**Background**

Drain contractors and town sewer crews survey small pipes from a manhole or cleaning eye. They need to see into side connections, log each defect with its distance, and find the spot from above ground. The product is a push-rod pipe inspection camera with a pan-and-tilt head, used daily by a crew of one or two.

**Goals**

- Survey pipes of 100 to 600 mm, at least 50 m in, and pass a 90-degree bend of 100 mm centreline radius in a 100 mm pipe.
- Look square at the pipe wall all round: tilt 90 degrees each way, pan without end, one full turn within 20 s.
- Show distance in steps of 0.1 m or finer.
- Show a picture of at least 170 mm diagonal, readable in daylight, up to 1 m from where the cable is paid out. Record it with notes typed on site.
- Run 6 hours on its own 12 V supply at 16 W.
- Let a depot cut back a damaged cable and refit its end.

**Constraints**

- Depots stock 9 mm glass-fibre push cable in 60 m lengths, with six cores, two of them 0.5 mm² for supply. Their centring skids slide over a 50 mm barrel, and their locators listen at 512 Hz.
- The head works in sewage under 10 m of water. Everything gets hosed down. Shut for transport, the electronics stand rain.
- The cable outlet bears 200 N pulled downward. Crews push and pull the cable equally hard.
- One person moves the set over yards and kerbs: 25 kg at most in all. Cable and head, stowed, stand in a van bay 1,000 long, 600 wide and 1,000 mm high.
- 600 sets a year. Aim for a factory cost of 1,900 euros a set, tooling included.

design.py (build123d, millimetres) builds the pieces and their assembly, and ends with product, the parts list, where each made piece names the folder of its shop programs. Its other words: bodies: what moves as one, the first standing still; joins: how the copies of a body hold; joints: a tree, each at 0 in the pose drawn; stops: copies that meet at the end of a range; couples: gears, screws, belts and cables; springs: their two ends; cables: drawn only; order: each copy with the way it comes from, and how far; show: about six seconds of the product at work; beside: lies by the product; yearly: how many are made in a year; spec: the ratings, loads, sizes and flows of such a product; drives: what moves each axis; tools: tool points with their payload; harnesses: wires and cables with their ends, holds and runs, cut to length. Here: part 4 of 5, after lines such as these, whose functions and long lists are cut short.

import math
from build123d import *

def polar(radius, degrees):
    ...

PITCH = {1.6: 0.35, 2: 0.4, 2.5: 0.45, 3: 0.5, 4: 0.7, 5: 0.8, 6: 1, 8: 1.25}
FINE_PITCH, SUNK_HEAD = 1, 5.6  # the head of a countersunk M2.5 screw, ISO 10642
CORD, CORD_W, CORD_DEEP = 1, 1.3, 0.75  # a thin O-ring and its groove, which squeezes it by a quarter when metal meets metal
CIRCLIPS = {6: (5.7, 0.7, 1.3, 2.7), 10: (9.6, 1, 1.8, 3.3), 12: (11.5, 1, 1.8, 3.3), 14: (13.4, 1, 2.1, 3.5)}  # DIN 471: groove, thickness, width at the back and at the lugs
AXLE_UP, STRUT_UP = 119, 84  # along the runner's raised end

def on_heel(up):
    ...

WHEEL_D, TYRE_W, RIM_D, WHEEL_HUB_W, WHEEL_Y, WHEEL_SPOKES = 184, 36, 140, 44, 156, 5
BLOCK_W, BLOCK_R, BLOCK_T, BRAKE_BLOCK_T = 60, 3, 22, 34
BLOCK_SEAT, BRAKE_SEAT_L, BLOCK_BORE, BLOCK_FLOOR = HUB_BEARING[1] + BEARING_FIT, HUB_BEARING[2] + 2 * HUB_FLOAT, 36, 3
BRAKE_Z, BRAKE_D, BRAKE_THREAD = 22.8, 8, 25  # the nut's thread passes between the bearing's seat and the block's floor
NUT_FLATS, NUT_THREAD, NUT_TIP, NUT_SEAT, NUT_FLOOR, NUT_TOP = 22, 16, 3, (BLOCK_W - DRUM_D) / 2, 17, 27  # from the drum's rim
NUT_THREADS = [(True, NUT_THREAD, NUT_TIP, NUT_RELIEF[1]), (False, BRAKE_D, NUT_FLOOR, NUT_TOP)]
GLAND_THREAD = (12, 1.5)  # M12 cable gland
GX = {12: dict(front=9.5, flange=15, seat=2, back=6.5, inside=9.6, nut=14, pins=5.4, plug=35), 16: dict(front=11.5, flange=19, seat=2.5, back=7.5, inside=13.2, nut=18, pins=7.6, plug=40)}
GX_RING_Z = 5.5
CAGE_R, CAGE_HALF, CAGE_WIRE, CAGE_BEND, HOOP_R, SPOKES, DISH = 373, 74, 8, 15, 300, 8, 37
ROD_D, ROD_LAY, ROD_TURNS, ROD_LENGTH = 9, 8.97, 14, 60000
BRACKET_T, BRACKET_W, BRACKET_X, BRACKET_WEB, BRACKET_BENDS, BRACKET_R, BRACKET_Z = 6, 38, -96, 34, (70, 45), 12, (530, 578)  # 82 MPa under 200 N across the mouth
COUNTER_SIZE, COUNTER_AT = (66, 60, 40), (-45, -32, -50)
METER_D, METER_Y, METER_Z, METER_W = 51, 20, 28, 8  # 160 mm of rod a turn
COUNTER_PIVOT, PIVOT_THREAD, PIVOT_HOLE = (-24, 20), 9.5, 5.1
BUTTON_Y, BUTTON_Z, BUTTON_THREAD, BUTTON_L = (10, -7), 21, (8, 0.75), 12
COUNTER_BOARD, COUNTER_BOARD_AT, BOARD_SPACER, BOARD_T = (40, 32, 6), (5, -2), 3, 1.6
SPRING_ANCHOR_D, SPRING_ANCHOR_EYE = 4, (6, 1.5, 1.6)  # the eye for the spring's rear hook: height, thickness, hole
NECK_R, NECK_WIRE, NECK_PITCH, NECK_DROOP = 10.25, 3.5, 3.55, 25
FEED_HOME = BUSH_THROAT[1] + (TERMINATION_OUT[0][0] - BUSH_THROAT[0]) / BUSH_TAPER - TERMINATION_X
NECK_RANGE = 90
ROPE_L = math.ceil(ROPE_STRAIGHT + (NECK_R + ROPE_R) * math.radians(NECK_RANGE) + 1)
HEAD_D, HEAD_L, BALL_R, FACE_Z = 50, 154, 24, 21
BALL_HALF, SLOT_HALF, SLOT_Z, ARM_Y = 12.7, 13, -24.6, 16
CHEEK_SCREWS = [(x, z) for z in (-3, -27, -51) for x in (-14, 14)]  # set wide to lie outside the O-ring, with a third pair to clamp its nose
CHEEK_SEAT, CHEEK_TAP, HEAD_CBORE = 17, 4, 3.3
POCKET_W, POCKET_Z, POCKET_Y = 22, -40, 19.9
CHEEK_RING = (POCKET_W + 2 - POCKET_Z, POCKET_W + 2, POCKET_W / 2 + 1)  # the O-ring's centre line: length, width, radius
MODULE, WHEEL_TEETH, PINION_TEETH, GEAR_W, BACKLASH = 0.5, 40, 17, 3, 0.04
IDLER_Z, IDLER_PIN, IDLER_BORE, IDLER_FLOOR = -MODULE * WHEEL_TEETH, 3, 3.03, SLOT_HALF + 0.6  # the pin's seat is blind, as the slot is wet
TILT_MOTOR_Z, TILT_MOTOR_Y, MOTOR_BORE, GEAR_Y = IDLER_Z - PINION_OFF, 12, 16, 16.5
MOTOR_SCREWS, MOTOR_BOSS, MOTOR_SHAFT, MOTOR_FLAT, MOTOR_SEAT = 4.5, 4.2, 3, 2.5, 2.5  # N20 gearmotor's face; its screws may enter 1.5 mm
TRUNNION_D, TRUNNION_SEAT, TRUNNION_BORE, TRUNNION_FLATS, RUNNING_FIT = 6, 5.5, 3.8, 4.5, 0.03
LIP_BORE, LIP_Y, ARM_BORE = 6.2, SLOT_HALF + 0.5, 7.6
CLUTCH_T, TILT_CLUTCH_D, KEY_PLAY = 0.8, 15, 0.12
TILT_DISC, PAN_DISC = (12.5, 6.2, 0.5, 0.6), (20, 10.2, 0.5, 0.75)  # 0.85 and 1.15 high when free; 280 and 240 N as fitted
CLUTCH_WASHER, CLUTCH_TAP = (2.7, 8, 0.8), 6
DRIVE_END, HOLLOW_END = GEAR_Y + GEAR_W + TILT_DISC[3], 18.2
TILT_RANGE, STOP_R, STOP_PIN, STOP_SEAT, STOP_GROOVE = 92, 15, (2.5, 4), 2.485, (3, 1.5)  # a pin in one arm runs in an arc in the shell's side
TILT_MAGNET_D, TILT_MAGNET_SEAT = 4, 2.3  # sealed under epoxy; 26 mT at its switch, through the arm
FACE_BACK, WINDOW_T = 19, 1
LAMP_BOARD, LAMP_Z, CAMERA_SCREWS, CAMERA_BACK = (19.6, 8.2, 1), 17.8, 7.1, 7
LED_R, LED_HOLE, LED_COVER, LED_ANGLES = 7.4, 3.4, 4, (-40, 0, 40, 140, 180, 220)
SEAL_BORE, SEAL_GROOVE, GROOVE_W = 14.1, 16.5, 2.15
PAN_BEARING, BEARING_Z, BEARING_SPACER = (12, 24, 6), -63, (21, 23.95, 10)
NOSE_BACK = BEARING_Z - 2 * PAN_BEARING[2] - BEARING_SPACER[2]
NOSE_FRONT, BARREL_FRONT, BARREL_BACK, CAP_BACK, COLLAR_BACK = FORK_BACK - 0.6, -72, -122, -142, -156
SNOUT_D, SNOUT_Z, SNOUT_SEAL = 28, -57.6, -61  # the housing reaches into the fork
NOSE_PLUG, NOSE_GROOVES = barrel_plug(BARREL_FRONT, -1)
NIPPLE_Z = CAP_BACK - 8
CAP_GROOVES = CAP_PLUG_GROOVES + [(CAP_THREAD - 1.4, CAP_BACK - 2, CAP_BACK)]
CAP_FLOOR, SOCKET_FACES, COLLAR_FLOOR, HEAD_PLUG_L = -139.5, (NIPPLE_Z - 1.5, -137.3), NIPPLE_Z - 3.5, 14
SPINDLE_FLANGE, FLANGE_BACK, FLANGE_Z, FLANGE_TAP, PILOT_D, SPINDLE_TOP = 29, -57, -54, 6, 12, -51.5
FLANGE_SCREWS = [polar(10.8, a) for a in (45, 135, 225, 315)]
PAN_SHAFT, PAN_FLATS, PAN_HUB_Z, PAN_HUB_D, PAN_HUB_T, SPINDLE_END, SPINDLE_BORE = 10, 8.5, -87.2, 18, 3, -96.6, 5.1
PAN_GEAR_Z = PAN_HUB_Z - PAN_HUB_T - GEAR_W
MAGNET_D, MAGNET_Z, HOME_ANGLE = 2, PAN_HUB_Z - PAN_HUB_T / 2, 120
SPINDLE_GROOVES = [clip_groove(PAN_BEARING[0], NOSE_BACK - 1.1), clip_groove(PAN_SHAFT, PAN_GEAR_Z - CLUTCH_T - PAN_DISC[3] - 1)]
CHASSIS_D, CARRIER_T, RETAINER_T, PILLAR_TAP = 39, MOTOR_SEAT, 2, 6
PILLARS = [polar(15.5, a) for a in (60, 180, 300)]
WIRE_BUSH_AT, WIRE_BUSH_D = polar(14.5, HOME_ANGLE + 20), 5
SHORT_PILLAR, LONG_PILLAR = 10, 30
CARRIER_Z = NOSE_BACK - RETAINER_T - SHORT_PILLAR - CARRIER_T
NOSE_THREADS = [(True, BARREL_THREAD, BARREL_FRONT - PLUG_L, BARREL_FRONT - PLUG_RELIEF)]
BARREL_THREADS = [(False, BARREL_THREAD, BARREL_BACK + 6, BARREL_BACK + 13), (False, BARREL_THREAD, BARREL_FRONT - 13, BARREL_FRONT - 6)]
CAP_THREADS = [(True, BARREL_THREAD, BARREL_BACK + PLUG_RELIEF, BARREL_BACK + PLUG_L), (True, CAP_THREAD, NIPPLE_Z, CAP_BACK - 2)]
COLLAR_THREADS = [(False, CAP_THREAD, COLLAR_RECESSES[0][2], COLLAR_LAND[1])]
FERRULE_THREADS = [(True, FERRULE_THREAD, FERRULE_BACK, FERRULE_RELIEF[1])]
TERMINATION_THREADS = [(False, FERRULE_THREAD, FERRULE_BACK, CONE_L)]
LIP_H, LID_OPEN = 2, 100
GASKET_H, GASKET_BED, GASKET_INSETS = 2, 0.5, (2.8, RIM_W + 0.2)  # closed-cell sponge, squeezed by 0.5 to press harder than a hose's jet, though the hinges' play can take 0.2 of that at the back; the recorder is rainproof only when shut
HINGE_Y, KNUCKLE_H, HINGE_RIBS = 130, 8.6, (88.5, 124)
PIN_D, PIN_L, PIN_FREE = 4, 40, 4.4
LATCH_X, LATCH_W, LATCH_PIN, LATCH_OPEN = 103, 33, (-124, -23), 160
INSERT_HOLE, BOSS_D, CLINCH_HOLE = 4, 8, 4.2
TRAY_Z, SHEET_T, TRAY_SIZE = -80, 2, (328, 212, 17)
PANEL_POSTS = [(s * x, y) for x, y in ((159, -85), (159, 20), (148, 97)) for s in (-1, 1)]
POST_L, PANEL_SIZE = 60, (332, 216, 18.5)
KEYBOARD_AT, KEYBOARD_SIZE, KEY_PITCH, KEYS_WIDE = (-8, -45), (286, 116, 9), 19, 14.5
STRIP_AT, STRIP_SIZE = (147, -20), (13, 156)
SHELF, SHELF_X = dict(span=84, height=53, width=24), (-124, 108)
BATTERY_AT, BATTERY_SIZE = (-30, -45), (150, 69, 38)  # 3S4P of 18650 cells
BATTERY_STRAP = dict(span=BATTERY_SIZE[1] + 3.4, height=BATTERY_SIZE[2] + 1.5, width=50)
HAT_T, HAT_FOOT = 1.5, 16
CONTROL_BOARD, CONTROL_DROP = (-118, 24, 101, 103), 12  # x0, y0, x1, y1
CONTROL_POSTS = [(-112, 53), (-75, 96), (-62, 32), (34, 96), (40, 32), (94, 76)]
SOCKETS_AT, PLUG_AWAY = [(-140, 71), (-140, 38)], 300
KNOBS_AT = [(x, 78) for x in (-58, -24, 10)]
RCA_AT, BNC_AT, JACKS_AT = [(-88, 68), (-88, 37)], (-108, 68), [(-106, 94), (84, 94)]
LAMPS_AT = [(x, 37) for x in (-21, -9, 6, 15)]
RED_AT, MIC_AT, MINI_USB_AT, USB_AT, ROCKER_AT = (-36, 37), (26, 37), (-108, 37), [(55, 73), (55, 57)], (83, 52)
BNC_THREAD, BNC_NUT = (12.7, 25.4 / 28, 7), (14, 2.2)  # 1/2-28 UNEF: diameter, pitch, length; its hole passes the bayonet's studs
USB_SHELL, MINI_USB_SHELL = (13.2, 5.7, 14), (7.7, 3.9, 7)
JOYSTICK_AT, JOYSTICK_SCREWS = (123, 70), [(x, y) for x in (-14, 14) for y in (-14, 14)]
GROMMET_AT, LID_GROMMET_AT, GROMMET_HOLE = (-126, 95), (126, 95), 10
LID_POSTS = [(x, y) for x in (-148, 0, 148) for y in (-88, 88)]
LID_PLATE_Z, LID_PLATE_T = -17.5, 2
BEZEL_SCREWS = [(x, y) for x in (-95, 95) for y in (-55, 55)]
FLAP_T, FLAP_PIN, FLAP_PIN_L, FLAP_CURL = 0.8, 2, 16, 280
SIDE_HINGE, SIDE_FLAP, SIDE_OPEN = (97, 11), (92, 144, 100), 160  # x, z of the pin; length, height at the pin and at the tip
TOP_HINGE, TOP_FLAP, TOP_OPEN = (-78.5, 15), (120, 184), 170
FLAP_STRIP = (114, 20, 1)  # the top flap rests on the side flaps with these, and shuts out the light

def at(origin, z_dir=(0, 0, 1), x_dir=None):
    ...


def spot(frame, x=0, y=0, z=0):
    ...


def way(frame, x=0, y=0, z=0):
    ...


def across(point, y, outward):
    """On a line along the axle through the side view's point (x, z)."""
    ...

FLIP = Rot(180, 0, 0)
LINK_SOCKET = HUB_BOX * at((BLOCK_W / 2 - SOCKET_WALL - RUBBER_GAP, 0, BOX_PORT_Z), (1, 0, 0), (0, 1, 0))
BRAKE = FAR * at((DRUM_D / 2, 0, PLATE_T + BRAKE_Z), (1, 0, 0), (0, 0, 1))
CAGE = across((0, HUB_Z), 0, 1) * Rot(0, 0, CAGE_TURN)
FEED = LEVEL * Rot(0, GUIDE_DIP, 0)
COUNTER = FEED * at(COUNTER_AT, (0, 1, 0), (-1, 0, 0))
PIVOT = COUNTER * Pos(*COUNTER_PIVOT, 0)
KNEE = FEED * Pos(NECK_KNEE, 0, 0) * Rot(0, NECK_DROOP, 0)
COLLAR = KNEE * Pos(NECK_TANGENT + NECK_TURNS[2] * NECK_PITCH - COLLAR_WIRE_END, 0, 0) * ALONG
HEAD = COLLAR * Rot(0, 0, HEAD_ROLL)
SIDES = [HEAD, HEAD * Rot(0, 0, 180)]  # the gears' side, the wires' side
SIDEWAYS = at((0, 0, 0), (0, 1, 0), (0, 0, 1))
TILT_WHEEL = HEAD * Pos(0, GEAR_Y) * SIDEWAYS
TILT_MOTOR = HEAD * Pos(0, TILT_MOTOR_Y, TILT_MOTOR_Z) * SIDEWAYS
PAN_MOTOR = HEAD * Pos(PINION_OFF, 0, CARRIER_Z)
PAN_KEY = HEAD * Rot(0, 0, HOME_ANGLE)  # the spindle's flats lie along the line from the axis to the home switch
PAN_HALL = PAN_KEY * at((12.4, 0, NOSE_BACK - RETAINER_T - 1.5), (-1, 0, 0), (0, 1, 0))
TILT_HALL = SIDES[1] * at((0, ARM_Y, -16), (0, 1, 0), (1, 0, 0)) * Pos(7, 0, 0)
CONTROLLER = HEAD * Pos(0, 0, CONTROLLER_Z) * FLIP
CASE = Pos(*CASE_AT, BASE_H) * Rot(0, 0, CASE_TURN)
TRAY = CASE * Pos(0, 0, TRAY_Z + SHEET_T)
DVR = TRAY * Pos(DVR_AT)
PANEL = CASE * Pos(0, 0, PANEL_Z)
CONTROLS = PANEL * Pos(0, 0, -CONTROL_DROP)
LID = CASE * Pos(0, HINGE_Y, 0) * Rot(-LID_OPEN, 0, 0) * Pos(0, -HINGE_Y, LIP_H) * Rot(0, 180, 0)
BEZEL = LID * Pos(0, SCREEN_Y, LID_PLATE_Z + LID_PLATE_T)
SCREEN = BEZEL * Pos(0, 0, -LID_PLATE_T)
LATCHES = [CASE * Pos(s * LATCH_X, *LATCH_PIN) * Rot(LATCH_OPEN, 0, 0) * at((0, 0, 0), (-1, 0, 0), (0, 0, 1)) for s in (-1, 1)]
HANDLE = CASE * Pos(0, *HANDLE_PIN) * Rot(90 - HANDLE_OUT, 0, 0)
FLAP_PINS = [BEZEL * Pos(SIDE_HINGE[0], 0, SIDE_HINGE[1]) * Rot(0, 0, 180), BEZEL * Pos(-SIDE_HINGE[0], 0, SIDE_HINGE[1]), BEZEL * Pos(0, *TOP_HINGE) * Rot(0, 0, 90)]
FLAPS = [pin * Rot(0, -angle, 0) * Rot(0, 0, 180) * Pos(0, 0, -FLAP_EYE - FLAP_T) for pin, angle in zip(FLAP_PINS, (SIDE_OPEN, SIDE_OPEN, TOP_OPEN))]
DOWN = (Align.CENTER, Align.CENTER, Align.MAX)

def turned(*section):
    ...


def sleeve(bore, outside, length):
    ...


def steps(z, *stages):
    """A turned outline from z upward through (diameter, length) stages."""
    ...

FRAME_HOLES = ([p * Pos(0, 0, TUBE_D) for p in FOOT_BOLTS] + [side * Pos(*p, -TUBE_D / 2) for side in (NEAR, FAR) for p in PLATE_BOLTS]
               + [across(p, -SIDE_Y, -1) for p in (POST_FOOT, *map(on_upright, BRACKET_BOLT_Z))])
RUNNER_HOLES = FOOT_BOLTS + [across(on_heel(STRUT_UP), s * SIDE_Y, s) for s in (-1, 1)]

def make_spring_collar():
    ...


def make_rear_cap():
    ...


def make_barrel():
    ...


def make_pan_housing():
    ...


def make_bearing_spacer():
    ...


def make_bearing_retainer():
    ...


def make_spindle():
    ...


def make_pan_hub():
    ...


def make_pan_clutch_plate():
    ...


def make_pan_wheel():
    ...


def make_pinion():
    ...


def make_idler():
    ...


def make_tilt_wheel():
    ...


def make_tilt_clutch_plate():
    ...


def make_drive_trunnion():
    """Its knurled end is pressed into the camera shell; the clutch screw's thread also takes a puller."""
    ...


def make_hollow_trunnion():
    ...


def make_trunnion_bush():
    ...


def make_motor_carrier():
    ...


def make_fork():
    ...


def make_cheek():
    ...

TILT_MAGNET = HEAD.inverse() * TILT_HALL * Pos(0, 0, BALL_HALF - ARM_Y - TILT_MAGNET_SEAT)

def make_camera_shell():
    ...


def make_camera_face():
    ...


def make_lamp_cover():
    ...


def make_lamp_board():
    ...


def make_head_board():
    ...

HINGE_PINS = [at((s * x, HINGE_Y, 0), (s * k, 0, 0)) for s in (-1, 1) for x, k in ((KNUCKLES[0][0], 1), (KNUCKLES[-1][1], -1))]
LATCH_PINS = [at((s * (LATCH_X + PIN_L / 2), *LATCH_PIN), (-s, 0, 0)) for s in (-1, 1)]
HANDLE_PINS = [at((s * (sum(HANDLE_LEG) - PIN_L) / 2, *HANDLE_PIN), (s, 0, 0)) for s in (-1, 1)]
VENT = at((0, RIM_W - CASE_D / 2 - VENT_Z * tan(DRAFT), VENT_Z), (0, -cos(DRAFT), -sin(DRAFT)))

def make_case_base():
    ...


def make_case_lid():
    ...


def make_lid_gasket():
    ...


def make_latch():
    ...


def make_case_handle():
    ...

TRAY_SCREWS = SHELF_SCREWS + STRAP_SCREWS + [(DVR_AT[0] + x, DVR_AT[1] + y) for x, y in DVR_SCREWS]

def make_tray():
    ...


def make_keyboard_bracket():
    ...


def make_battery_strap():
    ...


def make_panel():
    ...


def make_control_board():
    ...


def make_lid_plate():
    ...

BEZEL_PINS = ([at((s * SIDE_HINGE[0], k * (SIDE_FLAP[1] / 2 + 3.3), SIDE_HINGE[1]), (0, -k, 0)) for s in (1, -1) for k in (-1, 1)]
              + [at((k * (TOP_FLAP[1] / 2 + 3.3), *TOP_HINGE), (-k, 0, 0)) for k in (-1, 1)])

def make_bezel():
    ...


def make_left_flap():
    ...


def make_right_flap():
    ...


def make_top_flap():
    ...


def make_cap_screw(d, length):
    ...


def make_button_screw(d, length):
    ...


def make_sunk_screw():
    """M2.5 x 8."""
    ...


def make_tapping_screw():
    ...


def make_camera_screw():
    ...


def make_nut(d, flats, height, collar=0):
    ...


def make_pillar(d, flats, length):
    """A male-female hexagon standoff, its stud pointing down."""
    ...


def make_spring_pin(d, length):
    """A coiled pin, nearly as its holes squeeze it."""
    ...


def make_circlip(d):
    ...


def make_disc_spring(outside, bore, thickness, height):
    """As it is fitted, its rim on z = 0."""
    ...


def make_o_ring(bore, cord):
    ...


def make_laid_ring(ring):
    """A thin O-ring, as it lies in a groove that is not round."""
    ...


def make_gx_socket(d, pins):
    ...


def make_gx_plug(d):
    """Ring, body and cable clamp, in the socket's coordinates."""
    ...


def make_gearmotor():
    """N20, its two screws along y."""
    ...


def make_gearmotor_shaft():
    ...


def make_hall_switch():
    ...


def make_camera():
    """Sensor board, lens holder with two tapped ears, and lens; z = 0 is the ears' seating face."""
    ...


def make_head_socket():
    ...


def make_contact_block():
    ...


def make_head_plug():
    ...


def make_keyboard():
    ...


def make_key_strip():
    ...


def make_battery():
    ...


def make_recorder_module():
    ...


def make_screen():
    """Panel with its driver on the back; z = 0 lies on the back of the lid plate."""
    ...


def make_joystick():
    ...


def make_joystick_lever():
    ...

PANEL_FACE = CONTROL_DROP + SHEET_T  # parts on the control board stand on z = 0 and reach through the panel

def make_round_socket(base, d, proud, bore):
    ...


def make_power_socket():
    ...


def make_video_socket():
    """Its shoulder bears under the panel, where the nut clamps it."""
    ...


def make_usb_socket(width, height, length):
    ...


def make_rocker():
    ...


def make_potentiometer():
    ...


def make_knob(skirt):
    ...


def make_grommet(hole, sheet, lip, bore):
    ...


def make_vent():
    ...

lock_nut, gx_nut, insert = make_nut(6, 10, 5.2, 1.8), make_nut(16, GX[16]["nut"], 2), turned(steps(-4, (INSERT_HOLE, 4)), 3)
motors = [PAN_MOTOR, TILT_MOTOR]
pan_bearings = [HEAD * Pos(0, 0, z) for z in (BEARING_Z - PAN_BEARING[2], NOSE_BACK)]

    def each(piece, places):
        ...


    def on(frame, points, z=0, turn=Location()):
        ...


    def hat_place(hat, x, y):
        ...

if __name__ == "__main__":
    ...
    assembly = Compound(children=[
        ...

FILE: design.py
        COLLAR * make_spring_collar(),  # Spring collar-1
        COLLAR * Pos(0, 0, COLLAR_FLOOR) * make_head_plug(),  # Head plug-1
        HEAD * make_head_socket(),  # Head socket-1
        HEAD * Pos(0, 0, CAP_FLOOR) * make_circlip(14),  # Socket circlip-1
        CONTROLLER * Pos(0, 0, BOARD_T) * make_contact_block(),  # Contact block-1
        HEAD * make_rear_cap(),  # Rear cap-1
        HEAD * make_barrel(),  # Barrel-1
        HEAD * make_pan_housing(),  # Pan housing-1
        *each(make_o_ring(44.5, 1.5), [HEAD * Pos(0, 0, g[0][1] + GROOVE_W / 2) for g in (NOSE_GROOVES, CAP_GROOVES)]),  # Barrel seal
        *each(make_o_ring(14, 1.5), [HEAD * Pos(0, 0, z + GROOVE_W / 2) for z in (SNOUT_SEAL, NIPPLE_Z)]),  # Seal
        HEAD * Pos(0, 0, CAP_BACK - 1) * make_o_ring(18.5, 1.5),  # Collar seal-1
        *each(make_o_ring(TRUNNION_D, CORD), [side * SIDEWAYS * Pos(0, 0, LIP_Y + CORD_W / 2) for side in SIDES]),  # Tilt seal
        HEAD * Pos(0, 0, FLANGE_Z + CORD_DEEP / 2) * make_o_ring(PILOT_D, CORD),  # Fork seal-1
        *each(sleeve(15.9, *PAN_BEARING[1:]), pan_bearings),  # Pan bearing outer
        *each(sleeve(PAN_BEARING[0], 15.8, PAN_BEARING[2]), pan_bearings),  # Pan bearing inner
        HEAD * Pos(0, 0, NOSE_BACK + PAN_BEARING[2]) * make_bearing_spacer(),  # Bearing spacer-1
        HEAD * Pos(0, 0, NOSE_BACK - RETAINER_T) * make_bearing_retainer(),  # Bearing retainer-1
        HEAD * make_spindle(),  # Spindle-1
        *each(make_sunk_screw(), on(HEAD, FLANGE_SCREWS, FLANGE_BACK, FLIP)),  # Flange screw
        HEAD * Pos(0, 0, NOSE_BACK) * FLIP * make_circlip(PAN_BEARING[0]),  # Spindle circlip-1
        PAN_KEY * Pos(0, 0, PAN_HUB_Z - PAN_HUB_T) * make_pan_hub(),  # Pan hub-1
        HEAD * Pos(0, 0, PAN_GEAR_Z) * make_pan_wheel(),  # Pan wheel-1
        PAN_KEY * Pos(0, 0, PAN_GEAR_Z - CLUTCH_T) * make_pan_clutch_plate(),  # Pan clutch plate-1
        HEAD * Pos(0, 0, PAN_GEAR_Z - CLUTCH_T) * FLIP * make_disc_spring(*PAN_DISC),  # Pan clutch spring-1
        HEAD * Pos(0, 0, SPINDLE_GROOVES[1][1]) * make_circlip(PAN_SHAFT),  # Clutch circlip-1
        PAN_KEY * at((PAN_HUB_D / 2 - MAGNET_D, 0, MAGNET_Z), (1, 0, 0)) * turned(steps(0, (MAGNET_D, MAGNET_D))),  # Pan magnet-1
        HEAD * TILT_MAGNET * turned(steps(0, (TILT_MAGNET_D, 2))),  # Tilt magnet-1
        *each(make_hall_switch(), [PAN_HALL, TILT_HALL]),  # Home switch
        *each(make_pillar(2.5, 5, SHORT_PILLAR), on(HEAD, PILLARS, NOSE_BACK - RETAINER_T, FLIP)),  # Short pillar
        HEAD * Pos(0, 0, CARRIER_Z) * make_motor_carrier(),  # Motor carrier-1
        HEAD * Pos(*WIRE_BUSH_AT, CARRIER_Z) * make_grommet(WIRE_BUSH_D, CARRIER_T, 0.7, 3.2),  # Wire bush-1
        *each(make_pillar(2.5, 5, LONG_PILLAR), on(HEAD, PILLARS, CARRIER_Z, FLIP)),  # Long pillar
        CONTROLLER * make_head_board(),  # Head board-1
        *each(make_gearmotor(), motors),  # Gearmotor
        *each(make_gearmotor_shaft(), motors),  # Gearmotor shaft
        *each(make_pinion(), [PAN_MOTOR * Pos(0, 0, PAN_GEAR_Z + 0.3 - CARRIER_Z), TILT_MOTOR * Pos(0, 0, GEAR_Y - TILT_MOTOR_Y)]),  # Pinion
        *each(make_cap_screw(1.6, 4), [m * Pos(0, s * MOTOR_SCREWS, MOTOR_SEAT) for m in motors for s in (-1, 1)]),  # Motor screw
        HEAD * make_fork(),  # Fork-1
        HEAD * Pos(0, ARM_Y - 0.5, STOP_R) * SIDEWAYS * FLIP * turned(steps(0, STOP_PIN)),  # Stop pin-1
        *each(make_trunnion_bush(), [side * SIDEWAYS for side in SIDES]),  # Trunnion bush
        HEAD * Pos(0, IDLER_FLOOR, IDLER_Z) * SIDEWAYS * turned(steps(0, (IDLER_PIN, 8))),  # Idler pin-1
        HEAD * Pos(0, GEAR_Y, IDLER_Z) * SIDEWAYS * Rot(0, 0, 180 / WHEEL_TEETH) * make_idler(),  # Idler-1
        *each(make_laid_ring(CHEEK_RING), [side * Pos(0, ARM_Y - CORD_DEEP / 2, POCKET_Z / 2) * SIDEWAYS for side in SIDES]),  # Cheek gasket
        *each(make_cheek(), SIDES),  # Cheek
        *each(make_cap_screw(1.6, 4), [side * Pos(x, CHEEK_SEAT, z) * SIDEWAYS for side in SIDES for x, z in CHEEK_SCREWS]),  # Cheek screw
        HEAD * make_camera_shell(),  # Camera shell-1
        HEAD * SIDEWAYS * make_drive_trunnion(),  # Drive trunnion-1
        TILT_WHEEL * make_tilt_wheel(),  # Tilt wheel-1
        *each(make_tilt_clutch_plate(), [TILT_WHEEL * Pos(0, 0, z) for z in (0, GEAR_W - CLUTCH_T)]),  # Tilt clutch plate
        TILT_WHEEL * Pos(0, 0, GEAR_W) * make_disc_spring(*TILT_DISC),  # Tilt clutch spring-1
        HEAD * SIDEWAYS * Pos(0, 0, DRIVE_END) * sleeve(*CLUTCH_WASHER),  # Clutch washer-1
        HEAD * SIDEWAYS * Pos(0, 0, DRIVE_END + CLUTCH_WASHER[2]) * make_button_screw(2.5, 6),  # Clutch screw-1
        SIDES[1] * SIDEWAYS * Pos(0, 0, GEAR_Y) * make_circlip(TRUNNION_D),  # Trunnion circlip-1
        SIDES[1] * SIDEWAYS * make_hollow_trunnion(),  # Hollow trunnion-1
        HEAD * Pos(0, 0, LAMP_Z) * make_lamp_board(),  # Lamp board-1
        HEAD * Pos(0, 0, LAMP_Z) * make_camera(),  # Camera-1
        *each(make_camera_screw(), on(HEAD, [(0, CAMERA_SCREWS), (0, -CAMERA_SCREWS)], LAMP_Z + LAMP_BOARD[2])),  # Camera screw
        *each(make_lamp_cover(), on(HEAD, [polar(LED_R, a) for a in LED_ANGLES], FACE_Z - WINDOW_T)),  # Lamp cover
        HEAD * make_camera_face(),  # Camera face-1
        HEAD * turned(steps(FACE_Z - WINDOW_T, (9, WINDOW_T))),  # Window-1

        CASE * make_case_base(),  # Case base-1

        LID * make_case_lid(),  # Case lid-1
        LID * Pos(0, 0, GASKET_BED) * make_lid_gasket(),  # Lid gasket-1
        *each(make_latch(), LATCHES),  # Latch
        HANDLE * make_case_handle(),  # Case handle-1
        *each(make_spring_pin(PIN_D, PIN_L), [CASE * p for p in HINGE_PINS + LATCH_PINS + HANDLE_PINS]),  # Case pin
        CASE * VENT * make_vent(),  # Vent valve-1
        *each(insert, on(CASE, PANEL_POSTS, TRAY_Z) + on(LID, LID_POSTS, LID_PLATE_Z)),  # Insert
        TRAY * Pos(0, 0, -SHEET_T) * make_tray(),  # Tray-1
        *each(turned(steps(-0.9, (CLINCH_HOLE, 0.9), (6.3, 1.5)), 3), on(TRAY, TRAY_SCREWS, -SHEET_T, FLIP)),  # Clinch nut
        *each(make_pillar(3, 5.5, POST_L), on(TRAY, PANEL_POSTS)),  # Panel pillar
        TRAY * Pos(BATTERY_AT) * make_battery(),  # Battery-1
        hat_place(BATTERY_STRAP, *BATTERY_AT) * make_battery_strap(),  # Battery strap-1
        *each(make_keyboard_bracket(), [hat_place(SHELF, x, KEYBOARD_AT[1]) for x in SHELF_X]),  # Keyboard bracket
        DVR * make_recorder_module(),  # Recorder module-1
        TRAY * Pos(*KEYBOARD_AT, SHELF["height"]) * make_keyboard(),  # Keyboard-1
        PANEL * make_panel(),  # Panel-1
        *each(make_button_screw(3, 6), on(TRAY, TRAY_SCREWS, HAT_T) + on(PANEL, PANEL_POSTS, SHEET_T) + on(CONTROLS, CONTROL_POSTS, -BOARD_T, FLIP)
              + on(LID, LID_POSTS, LID_PLATE_Z + LID_PLATE_T)),  # Case screw
        *each(sleeve(3, CLINCH_HOLE, PANEL_FACE), on(PANEL, CONTROL_POSTS, SHEET_T, FLIP)),  # Clinch standoff
        CONTROLS * Pos(0, 0, -BOARD_T) * make_control_board(),  # Control board-1
        *each(make_potentiometer(), on(CONTROLS, KNOBS_AT)),  # Potentiometer
        *each(turned(steps(4, (6, PANEL_FACE + 6.5))), on(CONTROLS, KNOBS_AT)),  # Potentiometer shaft
        *each(make_knob(20), on(CONTROLS, KNOBS_AT[::2], PANEL_FACE + 0.5)),  # Knob
        CONTROLS * Pos(*KNOBS_AT[1], PANEL_FACE + 0.5) * make_knob(16),  # Plain knob-1
        *each(make_round_socket(10, 8.3, 10, 3.3), on(CONTROLS, RCA_AT)),  # Phono socket
        CONTROLS * Pos(BNC_AT) * make_video_socket(),  # Video socket-1
        PANEL * Pos(*BNC_AT, SHEET_T) * make_nut(BNC_THREAD[0], *BNC_NUT),  # Video socket nut-1
        *each(make_power_socket(), on(CONTROLS, JACKS_AT)),  # Power socket
        *each(turned(steps(0, (4, 10), (3, 4.5)) + [(1.5, PANEL_FACE + 1.5)]), on(CONTROLS, LAMPS_AT)),  # Panel lamp
        CONTROLS * Pos(RED_AT) * turned(steps(0, (13, PANEL_FACE + 2), (10, 5)) + [(8, PANEL_FACE + 8)]),  # Record button-1
        CONTROLS * Pos(MIC_AT) * turned(steps(0, (6, 11), (4, PANEL_FACE - 11))),  # Microphone-1
        *each(make_usb_socket(*USB_SHELL), on(CONTROLS, USB_AT)),  # USB socket
        CONTROLS * Pos(MINI_USB_AT) * make_usb_socket(*MINI_USB_SHELL),  # PC socket-1
        CONTROLS * Pos(ROCKER_AT) * make_rocker(),  # Main switch-1
        PANEL * Pos(SOCKETS_AT[0]) * make_gx_socket(16, 6),  # Camera input-1
        PANEL * Pos(SOCKETS_AT[1]) * make_gx_socket(16, 4),  # Counter input-1
        *each(gx_nut, on(PANEL, SOCKETS_AT, SHEET_T)),  # Socket nut
        LINK_SOCKET * make_gx_plug(16),  # Reel plug-1
        PANEL * Pos(SOCKETS_AT[0]) * make_gx_plug(16),  # Recorder plug-1
        PANEL * Pos(JOYSTICK_AT) * make_joystick(),  # Joystick-1
        PANEL * Pos(*JOYSTICK_AT, 6) * make_joystick_lever(),  # Joystick lever-1
        PANEL * Pos(*STRIP_AT, SHEET_T) * make_key_strip(),  # Key strip-1
        *each(make_grommet(GROMMET_HOLE, SHEET_T, 1.5, 4), [PANEL * Pos(GROMMET_AT), LID * Pos(*LID_GROMMET_AT, LID_PLATE_Z)]),  # Grommet
        LID * Pos(0, 0, LID_PLATE_Z) * make_lid_plate(),  # Lid plate-1
        SCREEN * make_screen(),  # Screen-1
        BEZEL * make_bezel(),  # Bezel-1
        *each(make_tapping_screw(), on(SCREEN, BEZEL_SCREWS, -2, FLIP)),  # Bezel screw
        FLAPS[0] * make_left_flap(),  # Left flap-1
        FLAPS[1] * make_right_flap(),  # Right flap-1
        FLAPS[2] * make_top_flap(),  # Top flap-1
        *each(Box(*FLAP_STRIP, align=DOWN), on(FLAPS[2], [(1 + FLAP_STRIP[0] / 2 - TOP_FLAP[0], s * (TOP_FLAP[1] - FLAP_STRIP[1] - 1) / 2) for s in (-1, 1)])),  # Flap strip
        *each(make_spring_pin(FLAP_PIN, FLAP_PIN_L), [BEZEL * p for p in BEZEL_PINS]),  # Flap pin
    ])


# ---- The product
def made(material, finish, *names, **more):
    return {name: {"folder": name.lower().replace(" ", "_"), "material": material, "finish": finish, **more} for name in names}


def standard(name):
    return {"bought": name, "material": "stainless steel 304", "finish": "stainless steel"}


def unit(name, material, finish, grams, *threads, **more):
    return {"bought": name, "material": material, "finish": finish, "grams": grams, **({"threads": list(threads)} if threads else {}), **more}


def thread(male, d, z0, z1, pitch=None, xy=(0, 0)):
    return {"male": male, "d": d, "pitch": pitch or PITCH.get(d, FINE_PITCH), "from": [*xy, z0], "to": [*xy, z1]}


def pillar(d, length, grams):
    return unit(f"male-female hexagon standoff M{d} x {length} + 6, brass", "brass", "brass", grams, thread(True, d, 0, -6), thread(False, d, length, length - 7))


def gx_socket(d, pins):
    return unit(f"GX aviation connector, {d} mm panel socket, {pins} pins, 125 V", "zinc", "nickel", d - 5, thread(True, d, 0, GX[d]["front"]))


def gx_plug(d, pins, grams):
    return unit(f"{pins}-pin aviation cable connector, {d} mm, with coupling nut, 5 A", "zinc", "nickel", grams, thread(False, d, GX_RING_Z, GX[d]["front"]))


ROD = "push cable 9 mm x 60 m: glass-fibre rod, two 0.5 mm2 supply cores, video pair, data pair, yellow jacket"
GEARMOTOR = "N20 gear motor 6 V 1000:1, 15 rpm, 0.4 A stalled, 3 mm D shaft"
SLIP_RING = "capsule slip ring 12.5 mm with flange, 8 circuits, 2 A"
SEALED_BEARING = "ball bearing 6004-2RS, 20 x 42 x 12, stainless, with two rubber seals"
WHEEL = "five-spoke trolley wheel 7 inch, rubber tyre, 12 mm bore"
POT = "rotary potentiometer 9 mm, upright with two mounting lugs, 10k linear, knurled shaft"
JOYSTICK = "two-axis panel joystick, 10k, spring return"
STEEL, SILVER, BLACK, YELLOW = "stainless steel", "aluminium", "#1e2124 plastic", "#d9cd12 plastic"

PIECES = {
    **made("stainless steel 304", STEEL, "Frame tube", "Runner", "Bolt sleeve", "Axle", "Near plate", "Far plate", "Strut", "Hub", "Spoke", "Cage ring", "Rod eye",
           "Guide tube", "Guide bracket", "Counter post", "Post rib", "Post stay", "Bearing retainer", "Pan hub", "Pan clutch plate", "Tilt clutch plate"),
    **made("stainless steel 304", STEEL, "Brake screw", threads=[thread(True, BRAKE_D, 0, BRAKE_THREAD)]),
    **made("stainless steel 303", STEEL, "Post arm", "Brake drum", "Spring sleeve", "Spindle", "Drive trunnion", "Hollow trunnion"),
    **made("stainless steel 303", STEEL, "Termination", threads=[thread(*t) for t in TERMINATION_THREADS]),
    **made("stainless steel 303", STEEL, "Rod ferrule", threads=[thread(*t) for t in FERRULE_THREADS]),
    **made("stainless steel 303", STEEL, "Rear cap", threads=[thread(*t) for t in CAP_THREADS]),
    **made("stainless steel 303", STEEL, "Spring collar", threads=[thread(*t) for t in COLLAR_THREADS]),
    **made("stainless steel 304", STEEL, "Counter spring"),
    **made("aluminium 6061-T6", SILVER, "Bearing block", "Hub box", "Counter box", "Bearing spacer", "Fork", "Cheek", "Camera shell", "Camera face"),
    **made("aluminium 6061-T6", SILVER, "Brake block", threads=[{**thread(False, NUT_THREAD, 0, 0), "from": [BLOCK_W / 2, 0, BRAKE_Z], "to": [BLOCK_BORE / 2, 0, BRAKE_Z]}]),
    **made("aluminium 6061-T6", SILVER, "Barrel", threads=[thread(*t) for t in BARREL_THREADS]),
    **made("aluminium 6061-T6", SILVER, "Pan housing", threads=[thread(*t) for t in NOSE_THREADS]),
    **made("aluminium 5052-H32", SILVER, "Hub box lid", "Counter cover", "Counter back", "Motor carrier", "Tray", "Battery strap", "Keyboard bracket", "Panel", "Lid plate"),
    **made("aluminium 5052-H32", "#272c2a paint", "Left flap", "Right flap", "Top flap"),
    **made("brass C360", "brass", "Guide bush", "Pan wheel", "Tilt wheel", "Pinion", "Idler", "Drive bush"),
    **made("brass C360", "nickel", "Brake nut", threads=[thread(*t) for t in NUT_THREADS]),
    **made("phosphor bronze", "bronze", "Trunnion bush"),
    **made("phenolic laminate", "brown plastic", "Brake piston"),
    **made("acetal (POM)", "black plastic", "Meter wheel"),
    **made("ABS", BLACK, "Case base", "Case lid", "Latch", "Case handle", "Bezel"),
    **made("PC", "clear", "Lamp cover"),
    **made("rubber EPDM", "black rubber", "Hub gasket"),
    "Lid gasket": unit("one-piece gasket of closed-cell EPDM sponge, 350.4 x 234.4 x 2, 5.4 wide, corners 27.2 outside, 35 to 63 kPa at 25%", "foam", "black foam", 2),
    **made("FR4", "green", "Counter board", "Head board", "Control board"),
    **made("FR4", "white", "Lamp board"),
    "Runner bolt": standard("ISO7380 M6x45"),
    "Washer": unit("spring lock washer M6, DIN 127 B, 6.1 x 11.8 x 1.6, stainless", "stainless steel 304", STEEL, 0.9),
    "Dome nut": standard("DIN1587 M6"),
    "Frame bolt": standard("ISO4017 M6x30"),
    "Short bolt": standard("ISO4017 M6x16"),
    "Strut bolt": standard("ISO4017 M6x35"),
    "Bracket bolt": standard("ISO4017 M6x35"),
    "Lock nut": standard("ISO7040 M6"),
    "Block screw": standard("ISO4762 M4x10"),
    "Hub box screw": standard("ISO7380 M3x35"),
    "Slip ring screw": standard("ISO4762 M2x4"),
    "Small screw": standard("ISO7380 M2.5x6"),
    "Counter board screw": standard("ISO7380 M2.5x10"),
    "Spring post": standard("ISO4762 M3x12"),
    "Motor screw": standard("ISO4762 M1.6x4"),
    "Cheek screw": {**standard("ISO4762 M1.6x4"), "finish": "blackened steel"},
    "Camera screw": standard("ISO7045 M1.6x4"),
    "Flange screw": standard("ISO10642 M2.5x8"),
    "Back screw": standard("ISO10642 M2.5x8"),
    "Clutch screw": standard("ISO7380 M2.5x6"),
    "Stay screw": standard("ISO7380 M5x12"),
    "Case screw": standard("ISO7380 M3x6"),
    "Bezel screw": standard("TAPPING 2.2x9.5"),
    "Meter pin": standard("ISO2338 4x24"),
    "Stop pin": standard("ISO2338 2.5x4"),
    "Case pin": unit("coiled spring pin ISO 8751 4 x 40, light duty, stainless", "stainless steel 304", STEEL, 1.7),
    "Idler pin": standard("ISO2338 3x8"),
    "Flap pin": unit("coiled spring pin ISO 8751 2 x 16, light duty, stainless", "stainless steel 304", STEEL, 0.2),
    "Insert": {"bought": "INSERT M3x4"},
    "Clinch nut": {"bought": "CLINCH M3"},
    "Clinch standoff": {"bought": "STANDOFF M3x14"},
    "Hub bearing outer": unit(SEALED_BEARING, "stainless steel 420", STEEL, 46),
    "Hub bearing inner": unit(SEALED_BEARING, "stainless steel 420", STEEL, 23),
    "Pan bearing outer": {"bought": "BEARING 6901"},
    "Pan bearing inner": {"bought": "BEARING 6901"},
    "Barrel seal": {"bought": "ORING 44.5x1.5", "material": "rubber NBR"},
    "Seal": {"bought": "ORING 14x1.5", "material": "rubber NBR"},
    "Collar seal": {"bought": "ORING 18.5x1.5", "material": "rubber NBR"},
    "Tilt seal": {"bought": "ORING 6x1", "material": "rubber NBR"},
    "Cheek gasket": unit("O-ring seal, NBR 70, 1 mm cord, 48 mm bore", "rubber NBR", "black rubber", 0.15),
    "Counter seal": unit("O-ring seal, NBR 70, 1 mm cord, 58 mm bore", "rubber NBR", "black rubber", 0.18),
    "Fork seal": {"bought": "ORING 12x1", "material": "rubber NBR"},
    "Pan magnet": {"bought": "MAGNET 2x2"},
    "Tilt magnet": {"bought": "MAGNET 4x2"},
    "Gland": unit("nylon cable gland M12 x 1.5 for 3 to 6.5 mm", "PA6", "black plastic", 4, thread(True, 12, 0, -8, GLAND_THREAD[1])),
    **{name: unit(f"shaft circlip DIN 471 {d} x {CIRCLIPS[d][1]}", "spring steel", "blackened steel", grams, flexible=True)
       for name, d, grams in (("Trunnion circlip", 6, 0.15), ("Clutch circlip", 10, 0.4), ("Spindle circlip", 12, 0.5), ("Socket circlip", 14, 0.7))},
    "Brake spring": unit("disc spring DIN 2093 A, 12.5 x 6.2 x 0.7, 660 N", "spring steel", "blackened steel", 0.5, flexible=True),
    "Tilt clutch spring": unit("disc spring DIN 2093 B, 12.5 x 6.2 x 0.5, 293 N", "spring steel", "blackened steel", 0.35, flexible=True),
    "Pan clutch spring": unit("disc spring DIN 2093 C, 20 x 10.2 x 0.5, 254 N", "spring steel", "blackened steel", 0.9, flexible=True),
    "Brake washer": unit("washer DIN 9021, 4.3 x 12 x 1, stainless", "stainless steel 304", STEEL, 0.8),
    "Clutch washer": unit("washer DIN 9021, 2.7 x 8 x 0.8, stainless", "stainless steel 304", STEEL, 0.3),
    "Neck spring": unit("close-wound extension spring by the length, straight, 3.5 mm wire, 24 mm outside, 48 turns, 90 N initial tension", "stainless spring steel 301", STEEL, 235, flexible=True),
    "Rope ball": unit(f"swaged ball end 3.2 mm of a nylon-jacketed 1.2 mm wire rope {ROPE_L} long, stainless", "stainless steel 304", STEEL, 0.13),
    **{name: unit("two-part epoxy potting resin", "epoxy", "black plastic", grams) for name, grams in (("Potting", 1.3), ("Joint potting", 1.9), ("Lead potting", 0.55))},
    "Spring anchor": unit("anchor stud for extension springs M4 x 12, flat eye with a 1.6 mm hole, stainless", "stainless steel 304", STEEL, 0.8, thread(True, SPRING_ANCHOR_D, 0, -BRACKET_T)),
    "Pivot screw": unit("shoulder screw 6 x 4, M5, stainless", "stainless steel 304", STEEL, 5, thread(True, 5, 0, -PIVOT_THREAD)),
    "Pivot washer": unit("PTFE washer 6.2 x 14 x 0.8", "PTFE", "white plastic", 0.2),
    "Wheel spacer": unit("nylon spacer sleeve 12.3 x 18 x 7", "PA6", "black plastic", 1),
    "Strut spacer": unit("stainless spacer washer 6.4 x 14 x 3", "stainless steel 304", STEEL, 3),
    "Board spacer": unit("nylon spacer sleeve 2.7 x 5 x 3", "PA6", "white plastic", 0.1),
    "Short pillar": pillar(2.5, SHORT_PILLAR, 1.8),
    "Long pillar": pillar(2.5, LONG_PILLAR, 5.4),
    "Panel pillar": pillar(3, POST_L, 13),
    "Wheel": unit(WHEEL, "PP", BLACK, 170),
    "Tyre": unit(WHEEL, "rubber", "black rubber", 400),
    "Tube plug": unit("end plug for 19 x 1.2 tube", "PP", BLACK, 1),
    "Axle cap": unit("chromed slotted hub retainer 34 x 8.5 with a spring washer for a 12 mm shaft", "steel", "chrome", 8),
    "Transport strap": unit("hook-and-loop strap 22 mm", "fabric", "black fabric", 8),
    "Flap strip": unit("self-adhesive loop tape 20 mm", "fabric", "black fabric", 1),
    "Rod coil": unit(ROD, "glass fibre", YELLOW, 5610),
    "Rod tail": unit(ROD, "glass fibre", YELLOW, 55),
    "Rod end": unit(ROD, "glass fibre", YELLOW, 31),
    "Rod collar": unit("half of a two-piece clamp collar 9 x 20 x 9 with its screw, stainless", "stainless steel 304", STEEL, 8),
    "Tail socket": unit("in-line socket 16 mm, 6 pins, push-pull, potted", "zinc", "nickel", 30),
    "Tail plug": unit("cable plug 16 mm, 6 contacts, push-pull", "zinc", "nickel", 20),
    "Slip ring": unit(SLIP_RING, "ABS", "black plastic", 6),
    "Slip ring rotor": unit(SLIP_RING, "ABS", "black plastic", 1),
    "Link socket": gx_socket(16, 6),
    "Camera input": gx_socket(16, 6),
    "Counter input": gx_socket(16, 4),
    "Counter socket": gx_socket(12, 4),
    "Socket nut": unit("panel nut M16 x 1", "brass", "nickel", 1.7, thread(False, 16, 0, 2)),
    "Counter socket nut": unit("panel nut M12 x 1", "brass", "nickel", 1, thread(False, 12, 0, 2)),
    "Counter plug": gx_plug(12, 4, 12),
    "Reel plug": gx_plug(16, 6, 23),
    "Recorder plug": {**gx_plug(16, 6, 23), "threads": []},  # its ring turns on it, and has the same thread
    "Green button": unit("sealed push button M8 x 0.75, momentary, green, 24 V 0.5 A", "PA6", "#0f8a3c plastic", 2, thread(True, 8, 0, -7, BUTTON_THREAD[1])),
    "Meter magnet": unit("8-pole encoder ring 28 x 20 x 3, poles on its face, nylon-bonded magnet", "PA6", "dark grey plastic", 3.3),
    "Sonde": unit("512 Hz sonde 12 V 30 mA, potted ferrite coil with six feed-through pins", "copper", "copper", 10),
    "Head socket": unit("sealed bulkhead connector 14 mm with flange, 6 concentric gold contacts on each face, 2 A, IP68", "brass", "nickel", 10),
    "Head plug": unit("spring-pin connector insert, 6 contacts, 2 A, with moulded leads, IP68", "PA6", "black plastic", 3),
    "Contact block": unit("spring-pin connector, 6 contacts, 2 A, board mount", "PA6", "black plastic", 1.5),
    "Gearmotor": unit(GEARMOTOR, "steel", "zinc steel", 9.3, *[thread(False, 1.6, 0, -1.5, xy=(0, s * MOTOR_SCREWS)) for s in (-1, 1)]),
    "Gearmotor shaft": unit(GEARMOTOR, "steel", "steel", 0.7),
    "Home switch": unit("Hall switch DRV5023AJ, 12 mT, 5 V, with leads", "epoxy", "black plastic", 0.1),
    "Camera": unit("camera module, 1/4 inch CMOS 700 TVL, 120 degree lens, 5 V 70 mA", "ABS", "black plastic", 2.5,
                   *[thread(False, 1.6, 0, -3, xy=(0, s * CAMERA_SCREWS)) for s in (-1, 1)]),
    "Window": unit("sapphire window 9 x 1", "glass", "clear", 0.25),
    "Vent valve": unit("snap-in case vent valve with its seal, IP66, for a 12 mm hole in a 3 mm wall", "PA6", BLACK, 5),
    "Battery": unit("lithium-ion pack 3S4P 12 V 8.8 Ah with protection board and thermistor", "PVC", "blue plastic", 590),
    "Recorder module": unit("video recorder module with text overlay, USB and 128 GB card, 12 V 4 W", "aluminium", "zinc steel", 90),
    "Keyboard": unit("USB mini keyboard 286 x 116", "ABS", BLACK, 280),
    "Key strip": unit("nine-key recorder keypad, self-adhesive", "ABS", BLACK, 14),
    "Screen": unit("8 inch TFT monitor module 800 x 600, composite input, 12 V 6 W", "steel", "#28362a plastic", 310),
    "Potentiometer": unit(POT, "steel", "zinc steel", 4),
    "Potentiometer shaft": unit(POT, "aluminium", SILVER, 1.5),
    "Knob": unit("push-on control knob 20 mm for a 6 mm knurled shaft", "ABS", "black plastic", 2.5),
    "Plain knob": unit("push-on control knob 16 mm for a 6 mm knurled shaft", "ABS", "black plastic", 2.2),
    "Phono socket": unit("RCA socket, upright, board mount", "brass", "gold", 4),
    "Video socket": unit("BNC bulkhead socket 75 ohm, 1/2-28, upright, board mount with two posts", "zinc", "nickel", 14,
                         thread(True, BNC_THREAD[0], CONTROL_DROP, CONTROL_DROP + BNC_THREAD[2], BNC_THREAD[1])),
    "Video socket nut": unit("panel nut 1/2-28", "brass", "nickel", 0.8, thread(False, BNC_THREAD[0], 0, BNC_NUT[1], BNC_THREAD[1])),
    "Power socket": unit("DC socket 5.5 x 2.1, upright, board mount, 3 A", "PA6", "black plastic", 2),
    "Panel lamp": unit("3 mm LED on a spacer", "epoxy", "#d8a8a0 plastic", 0.3),
    "Record button": unit("push button 13 mm, momentary, red, board mount", "ABS", "#d03020 plastic", 3),
    "Microphone": unit("electret microphone 4 mm in a holder, board mount", "ABS", "black plastic", 0.6),
    "USB socket": unit("USB-A socket, upright, board mount with three shell legs", "steel", "nickel", 2),
    "PC socket": unit("mini USB socket, upright, board mount with two shell legs", "steel", "nickel", 1),
    "Main switch": unit("rocker switch 13 x 19, board mount, 6 A", "PA6", "black plastic", 4),
    "Joystick": unit(JOYSTICK, "ABS", "black plastic", 32, *[thread(False, 2.5, 0, -6, xy=p) for p in JOYSTICK_SCREWS]),
    "Joystick lever": unit(JOYSTICK, "ABS", "black plastic", 4),
    "Wire bush": unit("rubber grommet for a 5 mm hole, 3.2 mm bore, 2.5 mm panel", "rubber", "black rubber", 0.1),
    "Hub grommet": unit("push-in rubber grommet for a 9 mm hole, 3.5 mm bore", "rubber EPDM", "black rubber", 0.45),
    "Socket seal": unit("flat sealing washer 16 x 19 x 1, EPDM", "rubber EPDM", "black rubber", 0.1),
    "Grommet": unit("rubber grommet for a 10 mm hole, 4 mm bore, 2 mm panel", "rubber", "black rubber", 0.5),
}


def copies(name, first, last=None):
    """copies("Spoke", 8) are the first eight, copies("Spoke", 3, 4) the third and fourth."""
    return [f"{name}-{k}" for k in (range(first, last + 1) if last else range(1, first + 1))]


def named(*names):
    return [copy if copy[-1].isdigit() else f"{copy}-1" for name in names for copy in ([name] if isinstance(name, str) else name)]


def joined(how, to, *names):
    return [[copy, *named(to), how] for copy in named(*names)]


def joint(name, on, moves, frame, axis=(0, 0, 1), kind="hinge", **more):
    return {"name": name, "type": kind, "on": on, "moves": moves, "at": spot(frame), "axis": way(frame, *axis), **more}


def put(come, travel, *names):
    return {"put": [name if name[0] == "@" else named(name)[0] for group in names for name in ([group] if isinstance(group, str) else group)], "from": come, "travel": travel}


def in_place(how, *names):
    return {"put": named(*names), "in_place": how}


def group(name, first, *then):
    return {"group": name, "steps": [{"put": [first] if first[0] == "@" else named(first)}, *then]}


KNOBS = named("Knob-1", "Plain knob", "Knob-2")
BODIES = {
    "frame": named("Frame tube", "Runner", "Case base"),  # reel and recorder stand apart
    "near wheel": named("Wheel-1", "Tyre-1"),
    "far wheel": named("Wheel-2", "Tyre-2"),
    "cage": named("Hub", "Hub grommet", "Brake drum", "Drive bush", copies("Spoke", SPOKES), "Cage ring", "Rod eye", "Rod coil", "Rod tail", copies("Rod collar", 2), "Tail socket", "Tail plug", copies("Hub bearing inner", 2), "Slip ring rotor-1"),
    "brake screw": named("Brake screw"),
    "counter": named("Counter box", "Counter cover", copies("Small screw", 4), "Pivot screw", "Meter pin", "Counter board", copies("Board spacer", 3), copies("Counter board screw", 3),
                     copies("Green button", 2), "Counter socket", "Counter socket nut", "Counter plug", "Spring post", "Counter seal", "Counter back", copies("Back screw", 4)),
    "meter wheel": named("Meter wheel", "Meter magnet"),
    "rod": named("Rod end", "Rod ferrule", "Potting", "Joint potting", "Lead potting", "Termination", "Spring sleeve", "Sonde", "Rope ball-1", "Rope ball-3"),
    "barrel": named("Neck spring", "Spring collar", "Rope ball-2", "Rope ball-4", "Head plug", "Head socket", "Socket circlip", "Contact block", "Collar seal", "Rear cap", "Barrel", "Pan housing",
                    copies("Barrel seal", 2), copies("Seal", 2), copies("Pan bearing outer", 2), "Bearing spacer", "Bearing retainer", "Home switch-1", copies("Short pillar", 3), copies("Long pillar", 3),
                    "Motor carrier", "Wire bush", "Head board", copies("Small screw", 9, 11), "Gearmotor-1", copies("Motor screw", 2), "Slip ring-2", copies("Slip ring screw", 3, 4)),
    "pan pinion": named("Gearmotor shaft-1", "Pinion-1"),
    "fork": named("Fork", "Spindle", copies("Flange screw", 4), "Fork seal", "Spindle circlip", "Pan hub", "Pan magnet", "Pan wheel", "Pan clutch plate", "Pan clutch spring", "Clutch circlip",
                  copies("Pan bearing inner", 2), "Slip ring rotor-2", "Home switch-2", copies("Tilt seal", 2), copies("Trunnion bush", 2), "Stop pin", "Idler pin", "Gearmotor-2",
                  copies("Motor screw", 3, 4), copies("Cheek gasket", 2), copies("Cheek", 2), copies("Cheek screw", 12)),
    "tilt pinion": named("Gearmotor shaft-2", "Pinion-2"),
    "idler": named("Idler"),
    "camera": named("Camera shell", "Drive trunnion", "Tilt wheel", copies("Tilt clutch plate", 2), "Tilt clutch spring", "Clutch washer", "Clutch screw", "Hollow trunnion", "Trunnion circlip",
                    "Tilt magnet", "Lamp board", "Camera", copies("Camera screw", 2), copies("Lamp cover", len(LED_ANGLES)), "Camera face", "Window"),
    "lid": named("Case lid", "Lid gasket", copies("Insert", 7, 12), "Lid plate", copies("Case screw", 23, 28), "Grommet-2", "Screen", "Bezel", copies("Bezel screw", 4), copies("Flap pin", 6)),
    "left flap": named("Left flap"),
    "right flap": named("Right flap"),
    "top flap": named("Top flap", copies("Flap strip", 2)),
    "left latch": named("Latch-1"),
    "right latch": named("Latch-2"),
    "case handle": named("Case handle"),
    "joystick": named("Joystick lever"),
    "recorder plug": named("Recorder plug-1"),
    **{f"knob {k}": named(knob, f"Potentiometer shaft-{k}") for k, knob in enumerate(KNOBS, 1)},
}

RUNNER_SLEEVES, FRAME_SLEEVES = copies("Bolt sleeve", len(RUNNER_HOLES)), copies("Bolt sleeve", len(RUNNER_HOLES) + 1, len(RUNNER_HOLES + FRAME_HOLES))
JOINS = [
    # TIG welds
    *joined("weld", "Hub", copies("Spoke", SPOKES)), *joined("weld", "Cage ring", copies("Spoke", SPOKES)), *joined("weld", "Spoke-3", "Rod eye"),
    *joined("weld", "Runner", "Axle"), *joined("weld", "Guide bracket", "Guide tube"), *joined("weld", "Guide tube", "Post stay"), *joined("weld", "Counter post", "Post rib"),
    *joined("weld", "Runner", RUNNER_SLEEVES), *joined("weld", "Frame tube", FRAME_SLEEVES),
    # Reel
    *joined("press", "Axle", copies("Axle cap", 2)), *joined("press", "Runner", copies("Tube plug", 2)), *joined("press", "Frame tube", copies("Tube plug", 3, 4)),
    *joined("tie", "Frame tube", "Transport strap"),
    *joined("press", "Hub", copies("Hub bearing inner", 2), "Hub grommet"), *joined("glue", "Hub", "Drive bush"),
    *joined("glue", "Drive bush", "Slip ring rotor-1"),  # silicone, which lets the slip ring be drawn out
    *joined("linked", "Spoke-1", "Rod coil"), *joined("linked", "Rod eye", "Rod tail"),  # tail, coil and end are one rod, which springs against all the spokes
    *joined("clamp", "Rod tail", copies("Rod collar", 2)), *joined("glue", "Rod tail", "Tail socket"),
    *joined("press", "Tail socket", "Tail plug"),  # it latches in its socket
    *joined("glue", "Guide tube", copies("Guide bush", 2)), *joined("press", "Counter box", "Meter pin"), *joined("press", "Meter wheel", "Meter magnet"),
    *joined("glue", "Counter box", "Spring post", "Pivot screw"), *joined("glue", "Guide bracket", "Spring anchor"),  # thread locker
    # Neck: the rod's core and both sets of solder joints are potted in epoxy, the cone is set with thread locker, and the spring's end turns grip the two spigots in their grooves
    *joined("glue", "Rod ferrule", "Rod end", "Potting", "Sonde", "Joint potting"), *joined("glue", "Sonde", "Lead potting"),
    *joined("glue", "Spring collar", "Head plug"), *joined("clamp", "Neck spring", "Spring sleeve", "Spring collar"),
    # Head: its screws and pillars are set with a thread locker that also seals the cheeks' wet threads; seals and clutches are greased, and the barrel's threads get insulating paste
    *joined("solder", "Head board", "Contact block"),
    *joined("snap", "Motor carrier", "Wire bush"),
    *joined("glue", "Spindle", "Slip ring rotor-2"), *joined("glue", "Pan hub", "Pan magnet"), *joined("glue", "Bearing retainer", "Home switch-1"),
    *joined("glue", "Gearmotor shaft-1", "Pinion-1"), *joined("glue", "Gearmotor shaft-2", "Pinion-2"),
    *joined("press", "Fork", copies("Trunnion bush", 2), "Stop pin"), *joined("glue", "Fork", "Idler pin", "Home switch-2"),
    *joined("press", "Camera shell", "Drive trunnion", "Hollow trunnion"),  # retaining compound seals their knurls
    *joined("glue", "Camera shell", "Tilt magnet", "Lamp board", "Camera face"), *joined("glue", "Camera face", copies("Lamp cover", len(LED_ANGLES)), "Window"),
    # Recorder
    *joined("press", "Case base", copies("Case pin", 8)), *joined("snap", "Case base", "Vent valve"), *joined("press", "Tray", copies("Clinch nut", len(TRAY_SCREWS))),
    *joined("press", "Case base", copies("Insert", 6)), *joined("press", "Case lid", copies("Insert", 7, 12)),  # knurled, and melted in
    *joined("glue", "Case lid", "Lid gasket"), *joined("glue", "Top flap", copies("Flap strip", 2)), *joined("press", "Bezel", copies("Flap pin", 6)),
    *joined("glue", "Keyboard", copies("Keyboard bracket", 2)), *joined("glue", "Tray", "Battery"),  # stretch-release tape, so that the pack comes out
    *joined("glue", "Panel", "Key strip"), *joined("press", "Panel", copies("Clinch standoff", 6)),
    *joined("snap", "Panel", "Grommet-1"), *joined("snap", "Lid plate", "Grommet-2"),
    *[pair for k, knob in enumerate(KNOBS, 1) for pair in joined("press", f"Potentiometer shaft-{k}", knob)],
]
ON_CONTROL_BOARD = named(copies("Phono socket", 2), "Video socket", copies("Power socket", 2), copies("Panel lamp", 4), "Record button", "Microphone", copies("USB socket", 2), "PC socket", "Main switch")
JOINS += joined("solder", "Control board", ON_CONTROL_BOARD, copies("Potentiometer", 3))

X, Y, Z, BACK_X, BACK_Y, BACK_Z = (1, 0, 0), (0, 1, 0), (0, 0, 1), (-1, 0, 0), (0, -1, 0), (0, 0, -1)

JOINTS = [
    joint("near wheel", "frame", "near wheel", across(on_heel(AXLE_UP), -WHEEL_Y, 1)),
    joint("far wheel", "frame", "far wheel", across(on_heel(AXLE_UP), WHEEL_Y, 1)),
    joint("brake", "frame", "brake screw", BRAKE, kind="screw", pitch=PITCH[BRAKE_D], range=[0, 3600], comes_out=True),
    joint("cage", "frame", "cage", CAGE, holds_by=named("Brake piston", "Brake drum")),
    joint("counter", "frame", "counter", PIVOT, BACK_Z, range=[0, 8]),
    joint("meter wheel", "counter", "meter wheel", COUNTER * Pos(0, METER_Y, COUNTER_SIZE[2] / 2)),
    joint("feed", "frame", "rod", FEED, X, "slide", range=[FEED_HOME, ROD_LENGTH], comes_out=True),  # the rod bends along the pipe, and its collar stops it at 60 m
    joint("neck", "rod", "barrel", KNEE * Pos(0, NECK_R, 0), Y, range=[-NECK_RANGE - NECK_DROOP, NECK_RANGE - NECK_DROOP], flexes="Neck spring-1"),  # it bends any way
    joint("pan", "barrel", "fork", HEAD * Pos(0, 0, BEARING_Z)),
    joint("pan pinion", "barrel", "pan pinion", PAN_MOTOR),
    joint("tilt", "fork", "camera", HEAD, Y, range=[-TILT_RANGE, TILT_RANGE]),
    joint("idler", "fork", "idler", HEAD * Pos(0, GEAR_Y, IDLER_Z), Y),
    joint("tilt pinion", "fork", "tilt pinion", TILT_MOTOR),
    *[joint(name, "lid", name, pin, Y, range=[0, opened], holds_by=named(f"Flap pin-{2 * k + 1}", name.capitalize()))
      for k, (name, pin, opened) in enumerate(zip(("left flap", "right flap", "top flap"), FLAP_PINS, (SIDE_OPEN, SIDE_OPEN, TOP_OPEN)))],
    joint("lid", "frame", "lid", CASE * Pos(0, HINGE_Y, 0), X, range=[0, LID_OPEN], after={"left flap": SIDE_OPEN, "right flap": SIDE_OPEN, "top flap": TOP_OPEN, "recorder plug": PLUG_AWAY},
          holds_by="hand"),  # open, it leans on its stop, 21 degrees past centre
    *[joint(name, "frame", name, LATCHES[k], range=[-20, LATCH_OPEN], holds_by=named(f"Case pin-{5 + k}", f"Latch-{1 + k}")) for k, name in enumerate(("left latch", "right latch"))],
    joint("case handle", "frame", "case handle", HANDLE, X, range=[-130, 30], holds_by=named("Case pin-7", "Case handle")),
    joint("recorder plug", "frame", "recorder plug", PANEL * Pos(SOCKETS_AT[0]), kind="slide", range=[0, PLUG_AWAY], loose=True),  # its ring is unscrewed, and it is taken away before the lid shuts
    joint("joystick", "frame", "joystick", PANEL * Pos(*JOYSTICK_AT, 6), kind="ball", range=[-20, 20]),
    *[joint(f"knob {k}", "frame", f"knob {k}", PANEL * Pos(p), range=[-150, 150]) for k, p in enumerate(KNOBS_AT, 1)],
]
